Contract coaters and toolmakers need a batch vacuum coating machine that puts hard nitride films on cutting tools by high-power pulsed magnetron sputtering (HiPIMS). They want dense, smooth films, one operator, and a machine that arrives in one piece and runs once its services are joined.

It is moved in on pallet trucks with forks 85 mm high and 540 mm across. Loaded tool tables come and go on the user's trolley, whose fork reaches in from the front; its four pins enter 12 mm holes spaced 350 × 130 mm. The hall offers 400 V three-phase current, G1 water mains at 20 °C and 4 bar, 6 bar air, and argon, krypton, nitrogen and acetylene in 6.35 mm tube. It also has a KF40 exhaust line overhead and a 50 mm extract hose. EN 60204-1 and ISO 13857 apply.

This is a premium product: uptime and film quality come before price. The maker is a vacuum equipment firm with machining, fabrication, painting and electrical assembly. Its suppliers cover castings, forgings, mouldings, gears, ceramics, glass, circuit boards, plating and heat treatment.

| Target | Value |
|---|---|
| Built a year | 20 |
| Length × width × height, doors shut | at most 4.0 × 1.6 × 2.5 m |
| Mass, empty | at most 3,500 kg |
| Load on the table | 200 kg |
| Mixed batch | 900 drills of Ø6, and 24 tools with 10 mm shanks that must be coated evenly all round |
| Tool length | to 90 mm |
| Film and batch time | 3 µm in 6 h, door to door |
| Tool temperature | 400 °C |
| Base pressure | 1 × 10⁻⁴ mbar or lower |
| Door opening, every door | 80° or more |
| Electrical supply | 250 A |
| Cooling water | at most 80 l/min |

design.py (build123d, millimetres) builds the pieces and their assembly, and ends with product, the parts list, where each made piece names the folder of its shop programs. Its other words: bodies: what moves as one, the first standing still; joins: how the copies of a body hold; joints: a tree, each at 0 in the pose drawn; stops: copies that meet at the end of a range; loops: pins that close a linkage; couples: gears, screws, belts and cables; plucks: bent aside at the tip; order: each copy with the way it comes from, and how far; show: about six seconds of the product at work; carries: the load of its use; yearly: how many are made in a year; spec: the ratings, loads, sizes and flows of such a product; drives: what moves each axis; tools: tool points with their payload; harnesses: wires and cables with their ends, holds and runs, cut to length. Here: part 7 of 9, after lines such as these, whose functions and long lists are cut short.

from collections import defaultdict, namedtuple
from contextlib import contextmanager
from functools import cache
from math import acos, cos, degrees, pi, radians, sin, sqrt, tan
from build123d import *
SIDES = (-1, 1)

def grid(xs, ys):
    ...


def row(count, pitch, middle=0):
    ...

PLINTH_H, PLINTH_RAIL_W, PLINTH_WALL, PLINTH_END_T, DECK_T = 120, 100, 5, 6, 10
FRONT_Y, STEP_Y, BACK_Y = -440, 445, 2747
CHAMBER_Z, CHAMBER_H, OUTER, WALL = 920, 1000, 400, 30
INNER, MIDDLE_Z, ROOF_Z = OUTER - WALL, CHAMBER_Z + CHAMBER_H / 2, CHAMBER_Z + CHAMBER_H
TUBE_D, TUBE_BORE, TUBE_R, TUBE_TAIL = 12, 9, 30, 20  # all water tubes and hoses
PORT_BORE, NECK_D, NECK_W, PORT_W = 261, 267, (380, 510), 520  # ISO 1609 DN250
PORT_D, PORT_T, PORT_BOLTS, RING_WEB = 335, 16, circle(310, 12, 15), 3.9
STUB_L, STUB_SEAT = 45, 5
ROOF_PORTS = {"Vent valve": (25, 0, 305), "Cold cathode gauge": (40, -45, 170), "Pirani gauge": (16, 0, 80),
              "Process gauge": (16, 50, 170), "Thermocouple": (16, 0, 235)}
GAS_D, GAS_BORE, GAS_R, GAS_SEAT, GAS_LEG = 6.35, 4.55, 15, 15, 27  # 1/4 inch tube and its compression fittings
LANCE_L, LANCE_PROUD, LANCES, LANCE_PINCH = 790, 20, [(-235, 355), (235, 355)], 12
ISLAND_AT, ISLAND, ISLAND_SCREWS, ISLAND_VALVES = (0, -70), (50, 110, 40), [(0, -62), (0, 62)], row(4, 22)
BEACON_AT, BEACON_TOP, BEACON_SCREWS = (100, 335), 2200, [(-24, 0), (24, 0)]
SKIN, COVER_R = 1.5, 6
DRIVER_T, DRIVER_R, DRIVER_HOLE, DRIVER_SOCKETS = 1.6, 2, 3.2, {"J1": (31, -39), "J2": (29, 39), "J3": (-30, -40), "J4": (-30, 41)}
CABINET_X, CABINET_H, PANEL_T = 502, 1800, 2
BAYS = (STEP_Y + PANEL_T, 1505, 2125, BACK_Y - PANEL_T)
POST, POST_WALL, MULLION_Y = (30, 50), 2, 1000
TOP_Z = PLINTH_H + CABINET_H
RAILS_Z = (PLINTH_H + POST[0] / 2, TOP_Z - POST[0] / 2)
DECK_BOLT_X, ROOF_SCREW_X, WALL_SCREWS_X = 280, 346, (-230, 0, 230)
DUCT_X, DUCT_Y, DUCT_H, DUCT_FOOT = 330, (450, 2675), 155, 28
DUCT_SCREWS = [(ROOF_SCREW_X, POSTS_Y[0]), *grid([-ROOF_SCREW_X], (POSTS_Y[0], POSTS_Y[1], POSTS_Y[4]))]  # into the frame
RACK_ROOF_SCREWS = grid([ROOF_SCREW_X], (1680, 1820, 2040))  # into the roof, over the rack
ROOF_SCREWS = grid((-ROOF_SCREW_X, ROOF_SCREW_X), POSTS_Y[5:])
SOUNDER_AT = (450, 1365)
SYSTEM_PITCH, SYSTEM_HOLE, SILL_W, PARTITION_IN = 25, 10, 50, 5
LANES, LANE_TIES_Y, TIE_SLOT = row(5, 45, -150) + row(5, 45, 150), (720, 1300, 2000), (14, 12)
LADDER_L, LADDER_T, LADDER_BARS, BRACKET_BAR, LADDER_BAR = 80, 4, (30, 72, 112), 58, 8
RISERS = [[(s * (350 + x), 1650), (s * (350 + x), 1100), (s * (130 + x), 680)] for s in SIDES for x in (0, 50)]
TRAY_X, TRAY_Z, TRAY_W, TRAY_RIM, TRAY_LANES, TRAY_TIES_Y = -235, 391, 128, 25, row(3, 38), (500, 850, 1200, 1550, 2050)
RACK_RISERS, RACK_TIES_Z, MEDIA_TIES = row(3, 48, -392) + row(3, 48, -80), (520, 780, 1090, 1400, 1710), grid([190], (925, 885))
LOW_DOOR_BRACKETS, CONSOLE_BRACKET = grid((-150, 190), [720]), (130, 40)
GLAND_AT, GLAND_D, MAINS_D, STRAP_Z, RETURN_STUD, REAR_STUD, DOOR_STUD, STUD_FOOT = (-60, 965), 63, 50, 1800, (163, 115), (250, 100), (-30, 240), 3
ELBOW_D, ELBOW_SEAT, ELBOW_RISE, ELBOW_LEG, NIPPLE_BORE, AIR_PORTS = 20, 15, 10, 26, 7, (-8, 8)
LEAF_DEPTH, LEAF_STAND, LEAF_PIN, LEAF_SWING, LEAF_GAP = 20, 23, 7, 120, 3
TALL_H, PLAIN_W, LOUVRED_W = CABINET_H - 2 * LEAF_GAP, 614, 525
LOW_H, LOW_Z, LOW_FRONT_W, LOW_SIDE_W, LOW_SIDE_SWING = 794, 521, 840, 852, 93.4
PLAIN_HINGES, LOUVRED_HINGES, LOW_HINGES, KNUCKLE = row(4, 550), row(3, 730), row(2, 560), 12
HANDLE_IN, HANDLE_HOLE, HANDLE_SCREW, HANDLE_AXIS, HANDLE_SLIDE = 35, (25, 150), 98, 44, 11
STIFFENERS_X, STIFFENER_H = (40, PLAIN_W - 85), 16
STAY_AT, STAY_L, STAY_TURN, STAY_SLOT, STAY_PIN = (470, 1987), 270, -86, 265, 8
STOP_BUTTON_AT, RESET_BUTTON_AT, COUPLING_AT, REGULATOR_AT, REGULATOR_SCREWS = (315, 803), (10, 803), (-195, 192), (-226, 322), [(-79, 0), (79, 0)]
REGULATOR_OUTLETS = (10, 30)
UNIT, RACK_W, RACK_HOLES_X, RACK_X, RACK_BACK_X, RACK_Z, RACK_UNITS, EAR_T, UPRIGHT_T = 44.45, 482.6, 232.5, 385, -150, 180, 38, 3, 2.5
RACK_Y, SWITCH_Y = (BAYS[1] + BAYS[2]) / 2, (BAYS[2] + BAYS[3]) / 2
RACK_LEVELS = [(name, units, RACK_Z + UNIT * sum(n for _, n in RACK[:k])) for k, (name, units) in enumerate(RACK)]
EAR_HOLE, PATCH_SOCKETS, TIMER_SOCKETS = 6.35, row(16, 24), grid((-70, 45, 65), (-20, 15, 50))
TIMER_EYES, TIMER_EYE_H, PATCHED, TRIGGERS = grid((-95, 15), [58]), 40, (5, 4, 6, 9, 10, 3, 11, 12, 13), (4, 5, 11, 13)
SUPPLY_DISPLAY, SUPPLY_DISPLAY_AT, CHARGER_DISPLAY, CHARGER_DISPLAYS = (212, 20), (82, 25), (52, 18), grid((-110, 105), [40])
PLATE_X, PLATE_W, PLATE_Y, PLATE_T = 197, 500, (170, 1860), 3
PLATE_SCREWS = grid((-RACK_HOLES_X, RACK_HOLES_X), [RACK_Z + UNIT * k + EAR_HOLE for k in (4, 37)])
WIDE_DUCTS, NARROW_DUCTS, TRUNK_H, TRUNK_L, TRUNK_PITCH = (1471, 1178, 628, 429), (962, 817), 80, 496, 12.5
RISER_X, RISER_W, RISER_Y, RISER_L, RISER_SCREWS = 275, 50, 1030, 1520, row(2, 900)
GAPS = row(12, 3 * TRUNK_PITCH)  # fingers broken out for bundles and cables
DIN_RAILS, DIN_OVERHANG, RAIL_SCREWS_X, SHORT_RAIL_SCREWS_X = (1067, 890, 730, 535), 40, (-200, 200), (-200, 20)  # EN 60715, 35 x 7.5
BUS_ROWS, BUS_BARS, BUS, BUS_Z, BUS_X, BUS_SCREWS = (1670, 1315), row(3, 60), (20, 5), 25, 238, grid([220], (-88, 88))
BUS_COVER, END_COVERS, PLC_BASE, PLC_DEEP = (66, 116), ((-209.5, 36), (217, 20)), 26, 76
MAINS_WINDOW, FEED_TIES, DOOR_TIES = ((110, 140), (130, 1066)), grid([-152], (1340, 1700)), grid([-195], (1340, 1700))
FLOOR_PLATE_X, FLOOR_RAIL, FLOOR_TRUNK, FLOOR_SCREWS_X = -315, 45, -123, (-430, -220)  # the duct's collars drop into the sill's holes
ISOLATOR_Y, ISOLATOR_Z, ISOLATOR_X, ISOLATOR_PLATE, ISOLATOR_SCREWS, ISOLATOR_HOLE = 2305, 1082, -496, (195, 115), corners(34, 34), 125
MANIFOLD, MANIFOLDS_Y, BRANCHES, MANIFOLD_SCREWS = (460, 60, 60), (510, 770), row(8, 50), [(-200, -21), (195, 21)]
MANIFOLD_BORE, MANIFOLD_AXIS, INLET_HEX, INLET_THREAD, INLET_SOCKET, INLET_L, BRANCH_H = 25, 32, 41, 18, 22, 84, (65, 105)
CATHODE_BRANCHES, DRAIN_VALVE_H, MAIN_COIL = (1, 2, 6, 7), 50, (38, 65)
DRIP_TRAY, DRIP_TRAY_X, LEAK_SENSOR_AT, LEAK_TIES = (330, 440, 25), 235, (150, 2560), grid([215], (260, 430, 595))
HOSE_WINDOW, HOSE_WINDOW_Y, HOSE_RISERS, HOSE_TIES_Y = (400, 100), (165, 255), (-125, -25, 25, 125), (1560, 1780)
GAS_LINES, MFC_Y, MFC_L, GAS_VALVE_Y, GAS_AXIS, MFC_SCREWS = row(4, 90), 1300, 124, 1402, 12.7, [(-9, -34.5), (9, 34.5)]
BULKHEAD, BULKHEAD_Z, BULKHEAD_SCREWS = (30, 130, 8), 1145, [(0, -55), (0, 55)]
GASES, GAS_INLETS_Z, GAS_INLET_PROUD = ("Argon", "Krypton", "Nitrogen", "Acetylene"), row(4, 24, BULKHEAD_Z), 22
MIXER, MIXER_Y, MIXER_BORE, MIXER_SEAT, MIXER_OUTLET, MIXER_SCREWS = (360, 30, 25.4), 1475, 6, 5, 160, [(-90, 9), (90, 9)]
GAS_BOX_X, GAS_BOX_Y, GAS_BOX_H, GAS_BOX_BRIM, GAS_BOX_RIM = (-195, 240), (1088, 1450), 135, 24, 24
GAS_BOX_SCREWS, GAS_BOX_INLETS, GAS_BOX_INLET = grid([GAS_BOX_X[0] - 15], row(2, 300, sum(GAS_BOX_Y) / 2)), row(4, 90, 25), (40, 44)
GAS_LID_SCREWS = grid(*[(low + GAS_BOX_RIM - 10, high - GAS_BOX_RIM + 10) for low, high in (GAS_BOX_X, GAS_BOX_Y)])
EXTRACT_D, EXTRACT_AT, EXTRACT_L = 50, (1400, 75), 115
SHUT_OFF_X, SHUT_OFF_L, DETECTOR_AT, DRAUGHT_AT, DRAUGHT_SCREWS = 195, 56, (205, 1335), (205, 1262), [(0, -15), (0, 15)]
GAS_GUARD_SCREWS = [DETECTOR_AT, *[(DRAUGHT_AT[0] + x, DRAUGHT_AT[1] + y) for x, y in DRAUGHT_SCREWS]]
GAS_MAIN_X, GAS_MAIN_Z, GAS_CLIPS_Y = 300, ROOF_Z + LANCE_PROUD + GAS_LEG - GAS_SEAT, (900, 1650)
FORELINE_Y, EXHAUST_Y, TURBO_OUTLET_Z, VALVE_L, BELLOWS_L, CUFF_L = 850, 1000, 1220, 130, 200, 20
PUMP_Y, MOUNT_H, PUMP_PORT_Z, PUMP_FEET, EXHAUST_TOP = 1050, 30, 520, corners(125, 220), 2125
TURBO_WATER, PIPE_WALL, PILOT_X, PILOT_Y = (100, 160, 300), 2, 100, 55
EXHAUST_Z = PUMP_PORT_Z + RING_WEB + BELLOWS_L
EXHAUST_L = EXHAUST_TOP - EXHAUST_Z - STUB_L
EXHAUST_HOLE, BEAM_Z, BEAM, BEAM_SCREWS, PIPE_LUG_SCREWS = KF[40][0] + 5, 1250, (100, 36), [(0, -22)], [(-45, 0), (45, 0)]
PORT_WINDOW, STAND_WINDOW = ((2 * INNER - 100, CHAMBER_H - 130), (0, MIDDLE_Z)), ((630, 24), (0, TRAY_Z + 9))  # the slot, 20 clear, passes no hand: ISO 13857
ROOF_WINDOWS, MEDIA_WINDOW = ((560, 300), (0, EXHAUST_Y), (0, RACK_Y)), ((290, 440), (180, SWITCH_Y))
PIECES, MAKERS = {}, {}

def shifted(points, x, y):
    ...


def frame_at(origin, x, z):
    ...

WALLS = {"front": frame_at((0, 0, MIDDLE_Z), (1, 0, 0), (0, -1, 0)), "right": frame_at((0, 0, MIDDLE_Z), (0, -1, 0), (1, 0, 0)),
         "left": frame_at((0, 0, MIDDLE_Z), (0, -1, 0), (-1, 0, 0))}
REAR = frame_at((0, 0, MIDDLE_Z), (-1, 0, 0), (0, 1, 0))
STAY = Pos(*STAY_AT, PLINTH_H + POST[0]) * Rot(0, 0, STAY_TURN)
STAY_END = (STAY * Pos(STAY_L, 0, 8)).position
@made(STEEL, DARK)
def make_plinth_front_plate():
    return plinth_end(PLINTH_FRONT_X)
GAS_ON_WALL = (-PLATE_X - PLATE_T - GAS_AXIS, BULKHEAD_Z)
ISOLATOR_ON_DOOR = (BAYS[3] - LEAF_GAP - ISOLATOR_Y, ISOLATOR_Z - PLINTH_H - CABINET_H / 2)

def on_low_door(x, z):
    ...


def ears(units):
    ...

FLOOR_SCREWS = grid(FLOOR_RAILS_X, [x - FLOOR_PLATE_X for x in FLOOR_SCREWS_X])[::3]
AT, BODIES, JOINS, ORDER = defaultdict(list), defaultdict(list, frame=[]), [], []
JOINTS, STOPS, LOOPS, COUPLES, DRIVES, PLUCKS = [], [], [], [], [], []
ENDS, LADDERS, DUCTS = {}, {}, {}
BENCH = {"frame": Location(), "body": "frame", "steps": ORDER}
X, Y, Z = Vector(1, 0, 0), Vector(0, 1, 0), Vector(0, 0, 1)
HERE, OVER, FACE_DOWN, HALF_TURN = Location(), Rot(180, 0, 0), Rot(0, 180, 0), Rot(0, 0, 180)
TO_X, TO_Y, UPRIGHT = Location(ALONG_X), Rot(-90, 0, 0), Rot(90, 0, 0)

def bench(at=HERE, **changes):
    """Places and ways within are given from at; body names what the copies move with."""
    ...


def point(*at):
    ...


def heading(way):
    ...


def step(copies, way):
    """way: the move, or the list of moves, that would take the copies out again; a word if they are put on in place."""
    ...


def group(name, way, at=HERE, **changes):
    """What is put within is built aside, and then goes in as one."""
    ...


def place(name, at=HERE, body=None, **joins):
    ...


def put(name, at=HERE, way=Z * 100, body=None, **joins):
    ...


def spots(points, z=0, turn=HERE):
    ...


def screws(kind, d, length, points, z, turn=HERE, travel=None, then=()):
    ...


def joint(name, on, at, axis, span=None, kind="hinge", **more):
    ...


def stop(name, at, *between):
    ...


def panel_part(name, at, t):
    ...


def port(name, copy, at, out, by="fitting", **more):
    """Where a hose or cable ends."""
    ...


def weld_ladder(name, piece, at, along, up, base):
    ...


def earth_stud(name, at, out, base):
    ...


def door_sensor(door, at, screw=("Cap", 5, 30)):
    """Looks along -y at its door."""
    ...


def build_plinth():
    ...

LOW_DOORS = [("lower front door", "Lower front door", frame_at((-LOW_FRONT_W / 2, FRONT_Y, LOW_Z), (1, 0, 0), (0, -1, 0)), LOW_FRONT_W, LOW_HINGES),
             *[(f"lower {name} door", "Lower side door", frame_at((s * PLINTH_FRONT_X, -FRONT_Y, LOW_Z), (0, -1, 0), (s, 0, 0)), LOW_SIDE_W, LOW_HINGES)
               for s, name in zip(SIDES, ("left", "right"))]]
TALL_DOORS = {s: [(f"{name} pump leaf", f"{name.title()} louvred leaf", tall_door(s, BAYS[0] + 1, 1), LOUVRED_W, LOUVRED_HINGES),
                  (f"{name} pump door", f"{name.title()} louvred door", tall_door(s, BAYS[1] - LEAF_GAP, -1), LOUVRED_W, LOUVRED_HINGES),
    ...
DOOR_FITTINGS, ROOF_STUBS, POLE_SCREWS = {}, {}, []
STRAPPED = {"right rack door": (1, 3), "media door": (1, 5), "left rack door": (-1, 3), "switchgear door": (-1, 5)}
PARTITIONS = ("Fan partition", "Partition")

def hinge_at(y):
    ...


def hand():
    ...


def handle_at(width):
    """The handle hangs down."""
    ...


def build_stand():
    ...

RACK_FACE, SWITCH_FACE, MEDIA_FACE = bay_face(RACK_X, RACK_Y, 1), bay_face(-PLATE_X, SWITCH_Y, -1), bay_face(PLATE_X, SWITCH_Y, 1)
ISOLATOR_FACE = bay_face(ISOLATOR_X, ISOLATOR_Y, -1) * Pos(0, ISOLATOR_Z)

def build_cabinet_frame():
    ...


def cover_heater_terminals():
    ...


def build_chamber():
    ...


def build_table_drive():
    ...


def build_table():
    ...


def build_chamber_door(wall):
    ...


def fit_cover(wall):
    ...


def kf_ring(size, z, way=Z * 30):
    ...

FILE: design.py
def kf_clamp(size, z, *flanged, way=Y * 40):
    """Closes the joint whose lower flange ends at z."""
    PIECES[f"KF clamp {size}"] = {"bought": f"half of a bolted clamp ring KF{size}, with its captive screw", "finish": "aluminium", "grams": size + 8}
    for turn in (HERE, HALF_TURN):
        with bench(Pos(0, 0, z + RING_WEB / 2) * turn):
            put(f"KF clamp {size}", way=way, clamp=flanged)


def build_vacuum_system():
    face = ROOF_Z - STUB_SEAT + STUB_L
    for name, (size, x, y) in ROOF_PORTS.items():
        with bench(Pos(x, y)):
            kf_ring(size, face)
            unit = put(name, Pos(0, 0, face + RING_WEB), Z * 450)
            with bench(Rot(0, 0, 90)):
                kf_clamp(size, face, unit, ROOF_STUBS[name], way=Y * (24 if name == "Thermocouple" else 30))
    with bench(Pos(*BEACON_AT, ROOF_Z)):
        step([place("Beacon pole"), place("Beacon lamp", Pos(0, 0, BEACON_TOP - ROOF_Z))], Z * 300)
        screws("Cap", 5, 16, BEACON_SCREWS, 6)
    with bench(Pos(*ISLAND_AT, ROOF_Z)):
        island = put("Valve island")
        screws("Cap", 5, 16, ISLAND_SCREWS, 6)
        port("valve island", island, (ISLAND[0] / 2 + 8, ISLAND_VALVES[-1], 16), X)
        for (name, y), (end, x) in grid(zip(("shutter", "front lock", "left lock", "right lock"), ISLAND_VALVES), list(zip("AB", AIR_PORTS))):
            port(f"{name} valve {end}", island, (x, y, ISLAND[2]), Z)
    with bench(Pos(0, PUMP_Y, PLINTH_H)):
        put("Pump mount", spots(PUMP_FEET))
        put("Backing pump", Pos(0, 0, MOUNT_H), Z * CABINET_H)
        screws("Cap", 8, 16, PUMP_FEET, MOUNT_H + 8)
    with bench(REAR * Pos(0, 0, PORT_W)):
        put("Pump ring")
        turbo = put("Turbo pump", Pos(0, 0, RING_WEB), [Z * 30, Y * 700])
        for end, x in zip(("in", "out"), row(2, TURBO_WATER[0])):
            port(f"turbo {end}", turbo, (x, TURBO_WATER[1], RING_WEB + TURBO_WATER[2]), Y)
        for at in PORT_BOLTS:
            screws("Cap", 10, 35, [at], -PORT_T, OVER, then=[Vector(*at).normalized() * 100, Z * 150])
    with bench(Pos(0, FORELINE_Y)):
        valve = TURBO_OUTLET_Z - RING_WEB - VALVE_L
        under = [Z * -30, X * 700]
        kf_ring(40, TURBO_OUTLET_Z - RING_WEB, under)
        kf_clamp(40, TURBO_OUTLET_Z - RING_WEB, put("Foreline valve", Pos(0, 0, valve), under), "Turbo pump-1")
        port("foreline valve", "Foreline valve-1", (160, 0, valve + VALVE_L / 2), X)
        kf_ring(40, valve - RING_WEB, under)
        kf_ring(40, PUMP_PORT_Z)
        foreline = put("Foreline hose", Pos(0, 0, PUMP_PORT_Z + RING_WEB), X * 700)
        kf_clamp(40, valve - RING_WEB, foreline, "Foreline valve-1")
        kf_clamp(40, PUMP_PORT_Z, foreline, "Backing pump-1")
    with bench(Pos(0, EXHAUST_Y)):
        kf_ring(40, PUMP_PORT_Z)
        put("Exhaust beam", Pos(0, 0, BEAM_Z), [Y * 120, X * 1100])
        for s in SIDES:
            screws("Tapping", 4.8, 13, [(s * (CABINET_X - POST[0] - PANEL_T), y) for y, z in BEAM_SCREWS], BEAM_Z + BEAM_SCREWS[0][1], Rot(0, -90 * s, 0), 30, [Z * -60, Y * 150, X * s * 300])
        with group("exhaust pipe", Z * CABINET_H):
            pipe = put("Exhaust pipe", Pos(0, 0, EXHAUST_Z))
            put("Exhaust lug", Pos(0, 0, BEAM_Z), Z * -EXHAUST_L, weld=pipe)
            bellows = put("Exhaust bellows", Pos(0, 0, PUMP_PORT_Z + RING_WEB), Z * -30, weld=pipe)
            put("KF40 stub", Pos(0, 0, EXHAUST_TOP) * OVER, Z * 30, weld=pipe)
        screws("Tapping", 4.8, 13, PIPE_LUG_SCREWS, BEAM_Z + PLATE_T)
        kf_clamp(40, PUMP_PORT_Z, bellows, "Backing pump-1")


def build_rack():
    for name, units, z in RACK_LEVELS:
        with bench(RACK_FACE * Pos(0, z + units * UNIT / 2)):
            unit = put(name, way=Z * 750)
            screws("Button", 6, 12, ears(units), EAR_T)
            if name == "DC supply":
                put("Long glass", Pos(*SUPPLY_DISPLAY_AT), Z * 200, glue=unit)
            if name == "Twin charger":
                put("Short glass", spots(CHARGER_DISPLAYS), Z * 200, glue=unit)
    door_sensor("left rack door", frame_at((POST[0] + SILL_W / 2 - CABINET_X, RACK_Y, TOP_Z - POST[0]), Y, -Z), ("Tapping", 4.8, 32))
    with bench(STAY):
        put("Stay foot", weld="Punched sill-5")
        put("Stay arm", Pos(0, 0, 4), body="door stay")
        screws("Button", 5, 6, [(0, 0)], 7.2)
        joint("door stay", "frame", (0, 0, 5), Z)
        LOOPS.append({"between": ["right rack door", "door stay"], "type": "slot", "at": point(STAY_L, 0, 10), "axis": [0, 0, 1], "along": [0, 1, 0]})


# What sits on each pair of busbar supports and on each rail, with the places of its middle
BUS_DEVICES = [{"Wide end cover": END_COVERS[0][:1], "Large feed block": [-152], "Large starter": row(6, 56.5, 58)},
               {"Small feed block": [-200], "Small starter": row(4, 45, -84), "Fuse base": row(3, 27, 166), "Narrow end cover": END_COVERS[1][:1]}]
RAIL_DEVICES = [{"Circuit breaker": row(9, 25, -116), "Phase monitor": [26]},
                {"IO station": [-40], "Temperature limiter": [152], "Thermostat": [200]},
                {"Coupling relays": [-158], "Relay block": [-68], "Interlock relays": [12], "Safety relay": [77], "Supply terminals": [166]},
                {"Terminal strip": [-42], "Contactor": row(2, 45, 187)}]
FLOOR_DEVICES = {"Heater controller": [-180, -76], "Control supply": [28], "Contactor": row(2, 45, 145), "Earth terminals": [209]}


def fit_rail(y, devices):
    piece, fixings = ("Short DIN rail", SHORT_RAIL_SCREWS_X) if y == DIN_RAILS[0] else ("DIN rail", RAIL_SCREWS_X)
    rail = put(piece, Pos(0, y))
    screws("Button", 5, 6, grid(fixings, [y]), 1)
    for name, xs in devices.items():
        put(name, spots(grid(xs, [y])), snap=rail)


def fit_duct(name, y):
    DUCTS[y] = put(name, Pos(0, y)), BENCH["frame"]
    screws("Button", 5, 8, grid(RAIL_SCREWS_X, [y]), 3)


def close_ducts():
    for y, (duct, frame) in DUCTS.items():
        with bench(frame):
            put(duct.split("-")[0] + " lid", Pos(0, y, TRUNK_H), [Z * 20, Y * -200] if y == FLOOR_TRUNK else [Z * 80, Y * (20 if y > ISOLATOR_Z else -5), Z * 300], snap=duct)
    with bench(AT["Upright duct"][0]):
        out = [X * -15, Y * RISER_W, Z * 300]
        put("Upright duct lid", Pos(RISER_L / 4, 0, TRUNK_H), [Z * 130, X * -RISER_L / 2, *out], snap="Upright duct-1")
        put("Upright duct lid", Pos(-RISER_L / 4, 0, TRUNK_H), [Z * 130, *out], snap="Upright duct-1")


def build_switchgear():
    with bench(frame_at((FLOOR_PLATE_X, SWITCH_Y, PLINTH_H + POST[0] + PLATE_T), (0, -1, 0), (0, 0, 1))):
        with group("floor plate", [Z * 30, X * -700]):
            put("Floor plate")
            fit_rail(FLOOR_RAIL, FLOOR_DEVICES)
            fit_duct("Narrow duct", FLOOR_TRUNK)
        screws("Tapping", 4.8, 13, FLOOR_SCREWS, 0, travel=250, then=[X * -700])
    with bench(SWITCH_FACE * Pos(0, 0, PLATE_T)):
        with group("switchgear", [Z * 2, X * -700]):
            put("Switchgear plate")
            put("Plate edging", Pos(*MAINS_WINDOW[1], -PLATE_T), Z * 30)
            for y, devices in zip(BUS_ROWS, BUS_DEVICES):
                put("Busbar support", Pos(BUS_X, y))
                screws("Cap", 5, 14, shifted(BUS_SCREWS, 0, y), 9)
                bars = put("Busbar", spots([(0, y + v) for v in BUS_BARS], BUS_Z), X * -30)
                put("Busbar support", Pos(-BUS_X, y) * HALF_TURN, X * -30)
                screws("Cap", 5, 14, [(-x, y + v) for x, v in BUS_SCREWS], 9)
                for name, xs in devices.items():
                    put(name, spots(grid(xs, [y])), snap=bars)
            for v, busbar in zip(BUS_BARS, bars):
                put("Busbar cover", Pos(BUS_COVER[0], y + v, BUS_Z), snap=busbar)
            for y, devices in zip(DIN_RAILS, RAIL_DEVICES):
                fit_rail(y, devices)
            for y in WIDE_DUCTS + NARROW_DUCTS:
                fit_duct("Wide duct" if y in WIDE_DUCTS else "Narrow duct", y)
            with bench(Pos(RISER_X, RISER_Y) * Rot(0, 0, 90)):
                put("Upright duct")
                screws("Button", 5, 8, grid(RISER_SCREWS, [0]), 3)
        screws("Button", 6, 12, PLATE_SCREWS, 0)
    with bench(ISOLATOR_FACE):
        put("Isolator body", Pos(0, 0, -PLATE_T), [Z * -25, X * -150, Z * 250])
        put("Isolator plate")
        screws("Cap", 5, 16, ISOLATOR_SCREWS, 5)


def fit_isolator_handle():
    with bench(ISOLATOR_FACE):
        handle = put("Isolator handle", body="main switch")
        joint("main switch", "frame", (0, 0, 0), Z, [0, 90], holds_by=["Isolator body-1", handle])


def fit_branch(end, number, fitting, high):
    """A cathode's branch can be shut at both ends and blown empty for a target change."""
    foot = 0
    if number in CATHODE_BRANCHES and end == "supply":
        fitting = "Purge valve"
    elif number in CATHODE_BRANCHES:
        put("Drain valve", way=Z * 20)
        foot = DRAIN_VALVE_H
    port(f"{end} {number}", put(fitting, Pos(0, 0, foot), Z * 20), (0, 0, foot + high), Z)


def build_media():
    pan = put("Drip tray", Pos(DRIP_TRAY_X, SWITCH_Y, PLINTH_H) * OVER, [X * 16, Z * 60, X * 600], rests="Rear deck-1")
    put("Leak sensor", Pos(*LEAK_SENSOR_AT, PLINTH_H + SKIN), [Z * 60, X * 600], rests=pan)
    with bench(MEDIA_FACE * Pos(0, 0, PLATE_T)):
        with group("media", Z * 600):
            put("Media plate")
            for y, fitting, end, high in zip(MANIFOLDS_Y, ("Water valve", "Flow switch"), ("supply", "return"), BRANCH_H):
                put("Water manifold", Pos(0, y))
                screws("Cap", 6, 12, shifted(MANIFOLD_SCREWS, 0, y), -PLATE_T, OVER)
                for k, x in enumerate(BRANCHES, 1):
                    with bench(Pos(x, y + MANIFOLD[1] / 2, MANIFOLD_AXIS) * TO_Y * HALF_TURN):
                        fit_branch(end, k, fitting, high)
            controllers = put("Flow controller", spots(grid(GAS_LINES, [MFC_Y])), Z * 150)
            screws("Button", 4, 8, [at for x in GAS_LINES for at in shifted(MFC_SCREWS, x, MFC_Y)], -PLATE_T, OVER)
            put("Gas detector", Pos(*DETECTOR_AT))
            put("Draught switch", Pos(*DRAUGHT_AT))
            screws("Button", 4, 8, GAS_GUARD_SCREWS, -PLATE_T, OVER)
            with group("gas mixer", [Y * 20, Z * 150]):
                mixer = put("Gas mixer", Pos(0, MIXER_Y))
                put("Mixer plug", Pos(MIXER[0] / 2, MIXER_Y, GAS_AXIS) * TO_X, X * 20, weld=mixer)
                for x, controller in zip(GAS_LINES, controllers):
                    put("Gas valve", Pos(x, GAS_VALVE_Y), Y * -20, weld=mixer, crimp=controller)
            screws("Button", 4, 8, shifted(MIXER_SCREWS, 0, MIXER_Y), -PLATE_T, OVER)
        screws("Button", 6, 12, PLATE_SCREWS, 0)
        for name, y in zip(("Main water valve", "Return check valve"), MANIFOLDS_Y):
            put(name, Pos(MANIFOLD[0] / 2, y, MANIFOLD_AXIS) * TO_X, X * 120)
        with group("gas inlets", [Y * -20, X * 600], Pos(0, 0, GAS_AXIS)):
            bulkhead = put("Gas bulkhead", Pos(BAYS[3] - SWITCH_Y, BULKHEAD_Z) * Rot(0, -90, 0))
            with bench(Pos(SHUT_OFF_X, GAS_INLETS_Z[-1])):
                inlet = put("Acetylene inlet", Pos(SHUT_OFF_L / 2, 0) * TO_X, X * -60, weld=bulkhead)
                valve = put("Shutoff valve", Pos(0, 0, -GAS_AXIS), X * -60, weld=inlet)
            for gas, controller in list(zip(GASES, controllers))[::-1]:
                put(f"{gas} pipe", way=X * -60, weld=valve if gas == "Acetylene" else bulkhead, crimp=controller)
        with group("gas box", [Z * 128, X * 700]):
            put("Extract spigot", Pos(GAS_BOX_X[1], *EXTRACT_AT) * TO_X, X * 50, weld=put("Gas box"))
        screws("Button", 5, 8, GAS_BOX_SCREWS, PANEL_T)


def close_gas_box():
    with bench(MEDIA_FACE * Pos(0, 0, PLATE_T + GAS_BOX_H)):
        put("Gas box lid", way=Z * 300)
        screws("Tapping", 4.8, 13, GAS_LID_SCREWS, PANEL_T)


def lay_gas_main():
    (left, y), (right, y) = LANCES
    with group("gas bridge", [Z * 20, Y * 60, Z * 400], Pos(0, y, GAS_MAIN_Z)):
        bridge = put("Gas bridge", Pos(left + GAS_LEG - GAS_SEAT, 0) * TO_X)
        put("Gas elbow", Pos(left, 0), X * -30, crimp=[bridge, "Gas lance-1"])
        tee = put("Gas tee", Pos(right, 0), X * 30, crimp=[bridge, "Gas lance-2"])
    clips = put("Pipe clip", spots(grid([GAS_MAIN_X], GAS_CLIPS_Y), TOP_Z + PANEL_T), snap="Cabinet roof-1")
    put("Gas main", way=[X * 18, Z * 700], crimp=tee, weld="Gas mixer-1", snap=clips)


def close_cabinet():
    with bench(Pos(0, BAYS[3]) * HALF_TURN * UPRIGHT):
        put("Cabinet rear wall")
        screws("Tapping", 4.8, 13, grid(WALL_SCREWS_X, RAILS_Z), PANEL_T)
        screws("Button", 5, 10, shifted(BULKHEAD_SCREWS, *GAS_ON_WALL), PANEL_T)
        put("Mains gland", Pos(-GLAND_AT[0], GLAND_AT[1], PANEL_T))
        put("Gland nut", Pos(-GLAND_AT[0], GLAND_AT[1]), [Z * -100, Y * 1100])
    with bench(Pos(0, 0, TOP_Z + PANEL_T)):
        with group("roof", Z * 400):
            put("Cabinet roof", Pos(0, 0, -PANEL_T))
            put("Roof edging", spots(ROOF_WINDOWS[1:], -PANEL_T), Z * 30)
            put("Media edging", Pos(*MEDIA_WINDOW[1], -PANEL_T), Z * 30)
            panel_part("Sounder", Pos(*SOUNDER_AT), PANEL_T)
        screws("Tapping", 4.8, 13, ROOF_SCREWS, 0)
    lay_gas_main()
    with bench(Pos(0, 0, TOP_Z + PANEL_T)):
        put("Roof duct", way=Z * 400)
        screws("Tapping", 4.8, 13, DUCT_SCREWS + RACK_ROOF_SCREWS, SKIN)
        put("Exhaust grommet", Pos(0, EXHAUST_Y, DUCT_H), "opened")


def fit_front_controls(door):
    with bench(Pos(*on_low_door(*STOP_BUTTON_AT))):
        button = [place("Stop collar"), place("Stop mushroom", body="emergency stop")]
        step(button, Z * 60)
        put("Ring nut", Pos(0, 0, -PANEL_T), Z * -50)
        joint("emergency stop", door, (0, 0, 0), -Z, [0, 5], "slide", holds_by=button)
    panel_part("Jog button", Pos(*on_low_door(*RESET_BUTTON_AT)), PANEL_T)
    with bench(Pos(*on_low_door(*COUPLING_AT))):
        port("air coupling", panel_part("Air coupling", HERE, PANEL_T), (0, 0, -30), -Z)
    with bench(Pos(*on_low_door(*REGULATOR_AT))):
        regulator = put("Air regulator", Pos(0, 0, -PANEL_T), Z * -60)
        port("regulator", regulator, (REGULATOR_OUTLETS[1], 0, -PANEL_T - 60), -Z)
        for k, x in enumerate(REGULATOR_OUTLETS, 1):
            port(f"regulator {k}", regulator, (x, 35, -PANEL_T - 27), Y)
        screws("Button", 5, 10, REGULATOR_SCREWS, 0)


def hang_door(name, piece, at, width, hinges):
    frame_leaf, keeper = DOOR_FITTINGS[name]
    swing, lever, kept = LOW_SIDE_SWING if piece == "Lower side door" else LEAF_SWING, name + " handle", {"lifts_off": True}
    with bench(at, body=name):
        up = heading(Y)[2]
        with group(name, [Y * up * (KNUCKLE + 1), Z * 150]):
            door = put(piece)
            leaves = put(f"{hand()} door leaf", [hinge_at(y) for y in hinges], Z * -40, weld=door)
            if width == PLAIN_W:
                put("Door stiffener", spots(grid(STIFFENERS_X, [0]), -PANEL_T, OVER), Z * -40, weld=door)
            if name in STRAPPED:
                earth_stud(name, Pos(80, up * (STRAP_Z - PLINTH_H - CABINET_H / 2), -PANEL_T) * FACE_DOWN, Y * -up, door)
            if piece == "Lower front door":
                for k, spot in enumerate(LOW_DOOR_BRACKETS, 1):
                    weld_ladder(f"low door {k}", "Tie bracket", (*on_low_door(*spot), -PANEL_T), X, -Z, door)
                fit_front_controls(name)
            if name == "right rack door":
                put("Stay rail", at.inverse() * Pos(STAY_END), Z * -60, weld=door)
            if piece == "Switchgear door":
                put("Edge trim", Pos(*ISOLATOR_ON_DOOR), Z * 30)
        if not name.endswith("leaf"):
            kept = {"after": {lever: 90}}
            with bench(handle_at(width)):
                handle = [place("Handle dish"), place("Handle lever", Pos(0, HANDLE_AXIS), lever)]
                step(handle, [Y * -HANDLE_SLIDE, Z * 50])
                screws("Tapping", 4.8, 13, [(0, HANDLE_SCREW)], 6)
                joint(lever, name, (0, HANDLE_AXIS, 0), Z * (up if piece == "Switchgear door" else -up), [0, 90], holds_by=handle)
        joint(name, "frame", (LEAF_PIN, 0, -LEAF_PIN), -Y, [0, swing], **kept)
        stop(name, 0, door, keeper)
        stop(name, swing, *((door, "Cabinet front wall-1") if piece == "Lower side door" else (leaves[0], frame_leaf)))


build_plinth()
build_stand()
build_cabinet_frame()
build_chamber()
build_table_drive()
build_table()
for door in LOW_DOORS:
    hang_door(*door)
for wall in ("right", "left", "front"):
    build_chamber_door(wall)
build_vacuum_system()
build_rack()
build_switchgear()
build_media()
close_cabinet()
close_ducts()
cover_heater_terminals()
close_gas_box()
for wall in WALLS:
    fit_cover(wall)
for door in TALL_DOORS[1] + TALL_DOORS[-1]:
    hang_door(*door)
fit_isolator_handle()

# ================================================================ Hoses and cables
HARNESSES = []
Bar = namedtuple("Bar", "copy at off along after", defaults=[None])  # what a tie passes round: a point of its face, the way off that face, and the way of the run
Corner = namedtuple("Corner", "at duct beyond", defaults=[None, 0])  # of a run that is laid in straights and bends; beyond the duct's end
STANDS_OUT = {"ferrule": 5, "ring": 11, "M8": 30, "M12": 40, "M23": 64, "BNC": 28, "RJ45": 22, "D-sub": 34, "USB-A": 24, "C13": 44}
WATER_HOSE, AIR_MAIN, AIR_HOSE = ({"kind": f"PU hose {d}x{bore}", "d": d} for d, bore in ((TUBE_D, TUBE_BORE), (8, 6), (6, 4)))


def bar(copy, frame, at, off, along, after=None):
    with bench(frame):
        return Bar(copy, tuple(point(*at)), tuple(heading(off)), tuple(heading(along)), after)


def on_ladder(name, height, side, places=(0,), way=1):
    return [bar(*LADDERS[name], (x, height, side * LADDER_T / 2), Z * side, X * way) for x in places]


def in_duct(lane, ties=LANE_TIES_Y[::-1], way=-1):
    return [bar("Cabinet roof-1", HERE, (LANES[lane], y, TOP_Z + PANEL_T), Z, Y * way) for y in ties]


def from_manifold(end, branch):
    """From a branch through the window over it, and up behind the plate."""
    k, x = ("supply", "return").index(end), BRANCHES[branch - 1]
    window = MANIFOLDS_Y[k] + HOSE_WINDOW_Y[k]
    return [f"{end} {branch}", *[tuple((MEDIA_FACE * Pos(x, window + rise, z)).position) for rise, z in ((0, 0), (110, -16 if k else -40))]]


def up_media_plate(riser):
    return [bar("Media plate-1", MEDIA_FACE, (HOSE_RISERS[riser], y, 0), -Z, Y) for y in HOSE_TIES_Y]


def down_front_wall(riser):
    return [bar("Cabinet front wall-1", HERE, (x, BAYS[0], z), Y, -Z) for x, z in RISERS[riser]]


def through_slot(x):
    """A bow in the pump bay leads a hose squarely into the stand."""
    return [(x, BAYS[0] + y, STAND_WINDOW[1][1] + z) for y, z in ((65, 120), (52, 22), (0, 0), (-50, 0))]


def by_door(wall, u, height, w):
    spot = (WALLS[wall] * Pos(u, 0, w)).position
    return spot.X, spot.Y, MIDDLE_Z + height


def over_hinge(wall, level, side):
    """A hairpin on the roof opens out as the door swings; from the door's top the way leads down into its hood."""
    high, outer, both = LADDER_BARS[level], -1 if wall == "right" else 1, (-22, 22)
    bow = [by_door(wall, u, CHAMBER_H / 2 + high, w) for u, w in ((280, 182), (365, 225), (388, 295), (360, 365), (275, 402))]
    return [*on_ladder(f"{wall} roof", high, outer, both), *bow, *on_ladder(f"{wall} door", high, outer, both),
            by_door(wall, -15, CHAMBER_H / 2 + high - 35, 448), *on_ladder(f"{wall} hood", BRACKET_BAR, -side * outer)]


def round_corners(points, r):
    """The points of a way whose corners are bent, and its length."""
    way, length = [], sum((b - a).length for a, b in zip(points, points[1:]))
    for k, (before, corner, after) in enumerate(zip(points, points[1:], points[2:])):
        a, b = corner - before, after - corner
        half = radians(a.get_angle(b)) / 2 + 0.001
        back = min(r * tan(half), a.length * (0.5 if k else 0.95), b.length * (0.5 if points[k + 3:] else 0.95))
        a, b = a.normalized(), b.normalized()
        way += [corner - a * back, corner + (b - a) * back / (2 + 2 * cos(half)), corner + b * back] if half > 0.2 else [corner]
        length -= 2 * back * (1 - half / tan(half))
    return [tuple(round(v, 1) for v in p) for p, last in zip(way, points[:1] + way) if min((p - last).length, (p - points[-1]).length) > 2], length


def harness(name, *lines, after="Gas main-1"):
    """A line is a hose, a cable or some wires, and its way: one end, the bars that it is tied to with points between them, and the other end.
    Lines that share bars make a bundle, sleeved where it crosses a hinge. Each free length is that of a smooth curve along the way."""
    ends, bundles, runs = {}, defaultdict(list), {}
    label = lambda s: s if isinstance(s, str) else f"tie {list(bundles).index(s) + 1}"
    moves = lambda tie: tie.copy not in BODIES["frame"]
    across = lambda sizes: sizes[0] if len(sizes) == 1 else 1.2 * sqrt(sum(d * d for d in sizes))
    way = lambda s, sign=1: Vector(ENDS[s].get("along") or Vector(ENDS[s]["out"]) * sign) if isinstance(s, str) else Vector(s.along)
    at = lambda s: (Vector(ENDS[s]["at"]) + way(s) * STANDS_OUT.get(ENDS[s]["by"].split()[0], 0) if isinstance(s, str) else
                    Vector(s.at) + Vector(s.off) * (across(bundles[s]) / 2 + 0.1))
    for line, first, *between, last in lines:
        ends.update({end: {"board": ENDS[end]["on"], "ref": ENDS[end]["by"]} if ENDS[end]["by"] in DRIVER_SOCKETS else ENDS[end] for end in (first, last)})
        for station in between:
            if isinstance(station, Bar):
                bundles[station] += [line["d"]] * (1 if "kind" in line else len(line["cores"]))
    for line, *stations in lines:
        held = [k for k, station in enumerate(stations) if isinstance(station, (str, Bar))]
        for i, k in zip(held, held[1:]):
            a, points, b, more = stations[i], stations[i + 1:k], stations[k], {}
            if (a, b) in runs:
                runs[a, b]["cover"] = "grey braid" if moves(a) != moves(b) else "ties"
                continue
            if points and isinstance(points[0], Corner):
                inside = max([((Vector(q.at) - Vector(p.at)).length - p.beyond - q.beyond, p.duct)
                              for p, q in zip(points, points[1:]) if p.duct and p.duct == q.duct], default=(0, None))
                points, length = round_corners([at(a), *(Vector(p.at) for p in points), at(b)], (5 if "kind" in line else 4) * line["d"])
                more = {"dressed": True, "in": inside[1]} if inside[0] > 0.58 * length else {"dressed": "size" in line or line["d"] <= 6}
            else:
                length = Edge.make_spline([at(a), *map(Vector, points), at(b)], [way(a), way(b, -1)]).length
            slack = 0.2 if length < (at(b) - at(a)).length + 0.1 else 0.004 * length
            runs[a, b] = {"via": [label(a), round(length + slack, 1), *points, label(b)], **more}
    HARNESSES.append({"name": name, "after": after, "ends": ends, "runs": list(runs.values()),
                      "holds": {label(s): {"tie" if any(s.off) else "by": s.copy, "at": tuple(at(s)), "along": s.along, **({"after": s.after} if s.after else {})} for s in bundles},
                      "wires": [[net, f"{first}.{a}", f"{last}.{b}", f"{line['size']} {colour}", amps]
                                for line, first, *between, last in lines if "size" in line for net, a, b, colour, amps in line["cores"]],
                      "cables": [{**line, "from": first, "to": last} for line, first, *between, last in lines if "kind" in line]})


def lay_side_door_water(wall, branches, riser, lane, *crossing):
    """Each cathode has a branch of its own. The third passes the anode, the cold plate and the door's coil in turn.
    The hoses are plastic and some metres long, so that the water parts the cathodes' voltage from the manifolds."""
    outer = -1 if wall == "right" else 1
    trunk = [*up_media_plate(riser), *crossing, *in_duct(lane), *on_ladder(f"{wall} rear", LADDER_BARS[2], outer), *over_hinge(wall, 2, 1)]
    lines = [(WATER_HOSE, *from_manifold(end, branch), *trunk, by_door(wall, s * u, 130, 505), f"{wall} {name} cathode {tube}")
             for branch, name, s in zip(branches, ("front", "rear"), (1, -1)) for end, tube, u in (("supply", "lower", 30), ("return", "upper", 55))]
    harness(f"{wall} door water", *lines, (WATER_HOSE, *from_manifold("supply", branches[2]), *trunk, "anode upper" if wall == "right" else f"{wall} cold plate in"),
            (WATER_HOSE, *from_manifold("return", branches[2]), *trunk, by_door(wall, 30, 255, 460), f"{wall} coil out"))
    harness(f"{wall} cold plate to coil", (WATER_HOSE, f"{wall} cold plate out", f"{wall} coil in"))


def lay_hoses():
    lay_side_door_water("right", (1, 2, 3), 0, 8, (185, 2255, 1935))
    lay_side_door_water("left", (6, 7, 8), 3, 1, (90, 2540, 1950), (-130, 2330, 1960))
    harness("anode to cold plate", (WATER_HOSE, "anode lower", "right cold plate in"))
    trunk = [*up_media_plate(1), (140, 2345, 1940), *in_duct(5)[:2]]
    harness("pump bay water", (WATER_HOSE, *from_manifold("supply", 4), *trunk, (60, 1100, 1925), "turbo in"),
            (WATER_HOSE, *from_manifold("return", 4), *trunk, (90, 1100, 1925), (200, 850, 1860), (330, 540, 1790), *down_front_wall(2), *through_slot(140), (190, 280, 470), (190, 215, 740), "floor coil out"))
    harness("turbo to roof coil", (WATER_HOSE, "turbo out", (-30, 720, 1740), (60, 490, 1790), (70, 420, 1900), "roof coil in"))
    harness("roof coil to rear coil", (WATER_HOSE, "roof coil out", (-70, 420, 1900), (-50, 440, 1770), (-75, 500, 1690), (-115, 480, 1730), "rear coil out"))
    harness("jacket to floor coil", (WATER_HOSE, "jacket out", (220, 10, 835), (285, -50, 842), "floor coil in"))
    harness("rear coil to baffle", (WATER_HOSE, "rear coil in", "baffle in"))
    harness("baffle to jacket", (WATER_HOSE, "baffle out", (-185, 468, 1020), down_front_wall(0)[2], *through_slot(-135), (-160, 240, 455), (-190, 20, 700), "jacket in"))
    riser = down_front_wall(3)
    trunk = [riser[2], *through_slot(185), (60, 330, 230), *on_ladder("deck", BRACKET_BAR, 1), (-240, -240, 150), (-258, -360, 215), *on_ladder("leg", BRACKET_BAR, -1)]
    harness("air mains", (AIR_MAIN, "valve island", (140, 60, 1960), *on_ladder("right rear", LADDER_BARS[1], 1, way=-1), *in_duct(6, LANE_TIES_Y[:1], 1),
                          (130, 920, 1900), (300, 700, 1850), *riser[:2], *trunk, (-235, -360, 610), "regulator 1"),
            (AIR_MAIN, "foreline valve", (250, 760, 1080), *trunk, (-215, -360, 620), "regulator 2"))
    harness("air inlet", (AIR_MAIN, "air coupling", (-195, -330, 255), "regulator"))
    for wall, (x, y), bend in (("right", (60, 0), (200, 210)), ("left", (-60, -20), (-200, 210)), ("front", (-60, -120), (-210, -190))):
        for end, shift in zip("AB", AIR_PORTS):
            harness(f"{wall} lock air {end}", (AIR_HOSE, f"{wall} lock valve {end}", (x + shift, y, 2000), (bend[0] + shift, bend[1], 1945), f"{wall} lock {end}"))


COLOURS = {"L1": "brown", "L2": "black", "L3": "grey", "N": "blue", "PE": "green-yellow", "+24V": "red", "0V": "blue", "HV": "red", "RETURN": "black"}
PHASES, SUPPLY = ("L1", "L2", "L3"), ("+24V", "0V")
WIRE_D = {0.75: 2.3, 1.5: 3, 2.5: 3.7, 4: 4.2, 6: 4.8, 10: 6, 16: 7.3, 50: 11.6, 70: 13.3, 120: 16.6}
BESIDE_PLATE, IN_RACK_BAY, TERMINAL_Z = -280, 345, (24, 36, 48, 58, 66)  # where cables turn beyond the ducts' ends; tiers of terminals
Terminal = namedtuple("Terminal", "end lead duct side gap z")
FREE, PLC_TERMINALS, LEFT, RIGHT = {}, {1: grid(range(1, 9), range(3)), -1: grid(range(9), range(3))[1:]}, 0, -1


def cores(nets, amps, colours=COLOURS):
    return [[net, str(k), str(k), colours.get(net, "white"), 0 if net == "PE" else amps] for k, net in enumerate(nets, 1)]


def wires(mm2, amps, *nets, kind=""):
    """Single power wires are black, by EN 60204-1."""
    return {"size": f"{mm2} mm2 {kind}".strip(), "d": WIRE_D[mm2], "cores": cores(nets, amps, COLOURS | dict.fromkeys(PHASES, "black"))}


def cable(mm2, d, amps, *nets, kind="cable"):
    return {"kind": f"{len(nets)}x{mm2} {kind}", "d": d, "cores": cores(nets, amps)}


SENSOR, TWO_CHANNEL, COIL = cable(0.34, 4.8, 0.1, *SUPPLY, "SIGNAL"), cable(0.34, 5.2, 0.1, *SUPPLY, "A", "B"), cable(0.5, 4.8, 0.4, *SUPPLY)
HIGH_VOLTAGE, LIVE_CORE = cable(4, 9.2, 15, "HV", "RETURN", kind="cable 2000 V"), cable(6, 7.6, 20, "HV", kind="screened cable 2000 V")
RETURN_CORE, TYPE_K = cable(6, 7.6, 20, "RETURN", kind="cable 2000 V"), cable(0.34, 4.5, 0, "K+", "K-", kind="type K compensating cable")
COAX, USB, NETWORK = {"kind": "coax", "d": 5}, {"kind": "USB cable", "d": 4, "amps": 0.5}, {"kind": "Cat6", "d": 6}
HEATER_LEADS = [cable(6, 6.5, 22.5, net, kind="silicone cable") for net in PHASES]
FAN_CABLE = cable(0.75, 5.7, 0.6, "L1", "N", "PE")


def seat(copy):
    name, number = copy.rsplit("-", 1)
    return AT[name][int(number) - 1]


def near(frame, *points):
    return [tuple((frame * Pos(at)).position) for at in points]


def socket(name, copy, at, out, by="ferrule", along=X, **more):
    """An end in the coordinates of its copy."""
    with bench(seat(copy)):
        port(name, copy, at, out, by, row=heading(along if along.cross(out).length else Z), **more)
    return name

def terminal(name, copy, gap, side, tier=1, pitch=5):
    """On the upper (1) or lower (-1) side of a device, in front of a gap in the next duct."""
    piece = copy.rsplit("-", 1)[0]
    box, floor = MAKERS[piece]().bounding_box(), seat(copy).position.Z < PLATE_Y[0]
    place = (DUCTS[FLOOR_TRUNK if floor else WIDE_DUCTS[0]][1].inverse() * seat(copy)).position
    duct = FLOOR_TRUNK if floor else min((y for y in DUCTS if (y - place.Y) * side > 0), key=lambda y: abs(y - place.Y))
    x, y, z = min(max(GAPS[gap] - place.X, box.min.X + 3), box.max.X - 3), box.max.Y if side > 0 else max(box.min.Y, -100), TERMINAL_Z[tier]
    at, out, lead, slant = (x, y, z), Y * side, [], 0
    if piece == "IO station":
        at, out, z, pitch, slant = (x + 12 * (tier - 1), side * 21, PLC_BASE), Z, 52 + 7 * tier, 2.5, 9 * (1 - tier)
        lead = on_plate((place.X + at[0], place.Y + at[1], z))
    elif piece == "Large starter" and tier:
        at, lead = (0, -110, 135), on_plate((place.X, duct + 62, 135), (GAPS[gap], duct + 62, z))
    elif piece == "Large starter":
        at, out = (16, -81, 180), Z
        lead = on_plate((place.X + at[0], place.Y + at[1], 198), (place.X + at[0], duct + 50, 185), (GAPS[gap], duct + 50, z))
    elif piece == "Small starter" and tier:
        at, out, z = (0, -76, 110), Z, 63
        lead = on_plate((place.X, place.Y + at[1], 135), (place.X, duct + 37, 135), (GAPS[gap], duct + 39, z))
    return Terminal(socket(name, copy, at, out, along=Z if piece == "Fuse base" else X, pitch=pitch), lead, duct, side, GAPS[gap] + slant, z)


def plc(side, end):
    """The PLC's next free terminal from the left or right."""
    gap, tier = PLC_TERMINALS[side].pop(end)
    return "IO station-1", gap, side, tier


def on_plate(*points):
    return [Corner(at) for at in near(SWITCH_FACE * Pos(0, 0, PLATE_T), *points)]


def along_duct(t, to):
    """From a terminal into its duct, and along that to the nearest place at the duct's end that is still free."""
    copy, frame = DUCTS[t.duct]
    wide = t.duct in WIDE_DUCTS
    lane = (12 if wide else 10) * t.side
    points = [(t.gap, t.duct + lane, t.z)]
    if to:
        free = FREE.setdefault((t.duct, to > 0), grid(row(5, 9), row(6, 10, 42)) if wide else grid(row(5, 6), row(8, 8, 40)))
        v, z = free.pop(min(range(len(free)), key=lambda k: (Vector(free[k]) - Vector(lane, t.z)).length))
        points.append((to + v * 0.7 * (to == RISER_X), t.duct + v, z))
    return [t.end, *t.lead, *[Corner(*near(frame, at), copy, max(abs(at[0]) - TRUNK_L / 2, 0)) for at in points]]


def in_cabinet(name, line, first, last):
    a, b = terminal(f"{name} from", *first), terminal(f"{name} to", *last)
    there, back = (along_duct(t, RISER_X * (a.duct != b.duct)) for t in (a, b))
    if a.duct != b.duct == FLOOR_TRUNK:
        there.append(Corner((*there[-1].at[:2], back[-1].at[2])))
    harness(name, (line, *there, *back[::-1]))


def bridge(name, line, piece, number, at, **when):
    """A short bow between like terminals of two neighbours."""
    out = Y if at[1] > 0 else -Y
    ends = [socket(f"{name} {end}", f"{piece}-{number - back}", at, out, along=Z) for end, back in (("from", 1), ("to", 0))]
    harness(name, (line, ends[0], *[Corner(tuple(Vector(ENDS[end]["at"]) + Vector(ENDS[end]["out"]) * 22)) for end in ends], ends[1]), **when)


def to_rack(*where):
    """Across the upright duct and through the partition's window."""
    return along_duct(terminal(*where), IN_RACK_BAY)


def to_tray(lane, until, *where):
    t = terminal(*where)
    way = along_duct(t, RISER_X) + on_plate((RISER_X, WIDE_DUCTS[-1], t.z)) * (t.duct != WIDE_DUCTS[-1])
    return [*way, *on_tray(lane, until)]


def on_tray(lane, until=0):
    return [bar("Cable tray-1", HERE, (TRAY_X + TRAY_LANES[lane], y, TRAY_Z), Z, -Y) for y in TRAY_TIES_Y[::-1] if y >= until]


def on_partition(number, riser, start, end):
    """The ties between two heights, on the side toward the rack. Those beside the supplies are put on before the rack is loaded."""
    copy, way = f"{PARTITIONS[number - 1]}-1", 1 if end > start else -1
    y, off = (seat(copy).position.Y, Y) if number == 1 else (seat(copy).position.Y - PANEL_T, -Y)
    after = "Partition edging-1" if RACK_RISERS[riser] > RACK_BACK_X else None
    return [bar(copy, HERE, (RACK_RISERS[riser], y, z), off, Z * way, after) for z in RACK_TIES_Z[::way] if min(start, end) < z < max(start, end)]


def up_rack_bay(way, riser, end):
    """From the partition's window across to a row of ties, and up along it."""
    x, y, z = way[-1].at
    return [*way, Corner((RACK_RISERS[riser], y + 20, z + 20)), *on_partition(2, riser, z + 90, end)]


def up_switchgear_plate(ties):
    return [bar("Switchgear plate-1", SWITCH_FACE, (*at, 0), -Z, Y) for at in ties]


def behind(name, unit, x, by="ferrule", **more):
    """Terminals stand low on a unit's back, but over the cable tray where that passes."""
    return socket(name, unit, (x, 35 if unit == "Twin charger-2" else -35, MAKERS[unit.rsplit("-", 1)[0]]().bounding_box().min.Z), -Z, by, **more)


def height(end):
    return ENDS[end]["at"][2]


def lay_mains():
    """The main switch is wired from behind, through the plate's window."""
    (x, z), switch, amps, low = GLAND_AT, "Isolator body-1", 182, ISOLATOR_Z - 57
    ENDS.update({"supply": {"by": "open", "at": (x, BACK_Y + 80, z), "out": (0, -1, 0)}, "strip": {"by": "strip", "at": (x, BACK_Y - 290, low), "along": (0, -1, 0)}})
    harness("mains", (cable(120, MAINS_D, amps, *PHASES, "N", "PE"), "supply", Bar("Mains gland-1", (x, BACK_Y + 10, z), (0, 0, 0), (0, -1, 0)), "strip"),
            (wires(120, amps, *PHASES, "N", "PE"), "strip", Corner((x, ISOLATOR_Y, low)), socket("switch in", switch, (0, low - ISOLATOR_Z, -125), -Z, pitch=20)))
    feed, across, level, over = socket("feed", "Large feed block-1", (0, 100, 100), Y, pitch=22), FEED_TIES[0][0], ISOLATOR_Z + 28, PLATE_Y[1] + 35
    harness("main feed", (wires(120, amps, *PHASES), socket("switch out", switch, (0, level - ISOLATOR_Z, -125), -Z, pitch=20),
                          *on_plate((MAINS_WINDOW[1][0], level, -70), (across, level, -30)), *up_switchgear_plate(FEED_TIES), *on_plate((across, over, -25), (across, over, 100)), feed))
    harness("frame earth", (wires(70, 0, "PE", kind="flex"), socket("switch earth", switch, (42, 80, -50), Y), "frame earth"))
    strip = along_duct(terminal("neutral and earth", "Terminal strip-1", 9, 1, 1, 8), RISER_X)
    neutral = Terminal(socket("switch neutral", switch, (42, -12, -125), -Z, along=Y, pitch=14), on_plate((GAPS[-2], ISOLATOR_Z - 12, 45)), NARROW_DUCTS[0], -1, GAPS[-2], 45)
    harness("neutral and earth", (wires(16, 10, "N", "PE"), *along_duct(neutral, RISER_X), *strip[::-1]))
    harness("lower busbars", (wires(50, 70, *PHASES, kind="silicone"), socket("upper row", "Large feed block-1", (-22, -100, 44), -Y, pitch=13), socket("lower row", "Small feed block-1", (0, 100, 44), Y, pitch=13)))


def lay_rack():
    feeds, earths, gaps = [], [], (3, 5, 6, 8, 9, 11)
    sources = [(f"DC supply-{k + 1}", wires(10, 16, *PHASES), (f"Large starter-{k + 1}", gap, -1, 1 + k % 2, 16)) for k, gap in enumerate(gaps[:-1])]
    sources += [("Twin charger-2", wires(4, 14, *PHASES), ("Small starter-4", 5, -1, 1, 10)), ("Bias supply-1", wires(10, 32, *PHASES), ("Large starter-6", gaps[-1], -1, 2, 16))]
    for unit, line, source in sources:
        way, end = to_rack(f"to {unit}", *source), behind(f"{unit} mains", unit, 150, pitch=10)
        feeds.append((line, *way, *(on_partition(2, 0, way[-1].at[2], height(end) + 70) or [Corner((-270, 2050, height(end)))]), end))
    harness("rack feeds", *feeds[:-1])
    harness("bias feed", feeds[-1])
    harness("link supply feed", (wires(10, 16, *PHASES), behind("bias onward", "Bias supply-1", 90, pitch=10), (-245, RACK_Y + 90, 1370), behind("DC supply-6 mains", "DC supply-6", 90, pitch=10)))
    harness("charger link", (wires(2.5, 7, *PHASES), behind("upper charger", "Twin charger-2", 90, pitch=8), (-160, RACK_Y + 90, 280), behind("lower charger", "Twin charger-1", 90, pitch=8)))
    for k, unit in enumerate([f"DC supply-{n}" for n in range(1, 7)] + ["Twin charger-2", "Bias supply-1", "Twin charger-1"]):
        end = behind(f"{unit} earth", unit, 190)
        earths.append((wires(10, 0, "PE"), *to_rack(f"earth of {unit}", "Terminal strip-1", 5 + k // 2, -1, k % 2), Corner((RACK_RISERS[1], 2105, 440)),
                       *on_partition(2, 1, 0, max(height(end), 550)), end))
    harness("rack earths", *earths)
    end = behind("battery mains", "Battery unit-1", 150, "C13")
    harness("battery feed", (cable(1.5, 7.4, 4, "L1", "N", "PE"), *to_rack("to battery", "Terminal strip-1", 8, 1, 0), *map(Corner, [(-224, 2090, 1480), (-224, RACK_Y + 150, height(end))]), end))
    harness("timer feed", (cable(0.75, 6, 0.5, "L1", "N", "PE"), behind("battery outlet", "Battery unit-1", 90, "C13"), (-160, RACK_Y + 90, 1640), behind("timer mains", "Pulse timer-1", 90, "C13")))
    through = on_plate((BESIDE_PLATE, DIN_RAILS[1], 38), (BESIDE_PLATE, NARROW_DUCTS[0], 20), (IN_RACK_BAY, NARROW_DUCTS[0], 20))
    bus, interlock = behind("timer bus", "Pulse timer-1", 150, "RJ45"), behind("interlock", "Pulse timer-1", 185, pitch=4)
    harness("timer signals", (NETWORK, socket("to timer", "IO station-1", (-168, 0, 38), -X, "RJ45", Y), *up_rack_bay(through, 5, 1500), (-45, 2050, 1730), bus),
            (TWO_CHANNEL, *up_rack_bay(to_rack("to interlock", "Interlock relays-1", 5, 1, 0), 5, 1500), (-25, 2060, 1730), interlock))
    harness("bias interlock", (TWO_CHANNEL, behind("interlock onward", "Pulse timer-1", -45, pitch=4), (-235, RACK_Y - 45, 1620), behind("bias interlock", "Bias supply-1", -45, pitch=4)))
    chain = ["Pulse timer-1", "Bias supply-1", *[f"DC supply-{k}" for k in range(6, 0, -1)], "Twin charger-2", "Twin charger-1"]
    for upper, lower in zip(chain, chain[1:]):
        a, b = behind(f"{upper} bus out", upper, 0, "RJ45"), behind(f"{lower} bus in", lower, 30, "RJ45")
        harness(f"bus to {lower}", (NETWORK, a, (-162 if lower == "Twin charger-1" else -245, RACK_Y + 15, (height(a) + height(b)) / 2), b))
    for k in range(4):  # the chargers hold the banks at voltage until the plasma strikes
        a, b = behind(f"charger {k + 1}", f"Twin charger-{1 + k // 2}", -60 - 25 * k, pitch=8), behind(f"precharge {k + 1}", f"DC supply-{k + 1}", -60 - 15 * k, pitch=8)
        harness(f"precharge {k + 1}", (HIGH_VOLTAGE, a, *[Corner((-345 - 15 * k, ENDS[end]["at"][1], height(end))) for end in (a, b)], b))
    for k, ((x, y), to) in enumerate(zip(TIMER_SOCKETS, PATCHED), 1):
        a, b = socket(f"timer {k}", "Pulse timer-1", (x, y, 19), Z, "BNC"), socket(f"patch {k}", "Patch panel-1", (PATCH_SOCKETS[to], 0, 19), Z, "BNC")
        harness(f"patch lead {k}", (COAX, a, tuple((Vector(ENDS[a]["at"]) + Vector(ENDS[b]["at"])) / 2 + X * 80), b))
    timer, loops = seat("Pulse timer-1"), []
    eyes = [bar("Pulse timer-1", timer, (*at, TIMER_EYE_H), Z, X) for at in TIMER_EYES]
    for x in PATCH_SOCKETS[-2:]:
        (a, rise), (b, fall) = ((socket(f"loop {s * x:.0f}", "Patch panel-1", (s * x, 0, 19), Z, "BNC"), near(timer, (s * x, -45, 92), (s * (x - 10), 25, 70))) for s in SIDES)
        loops.append((COAX, a, *rise, *eyes, *fall[::-1], b))
    harness("patch loops", *loops)
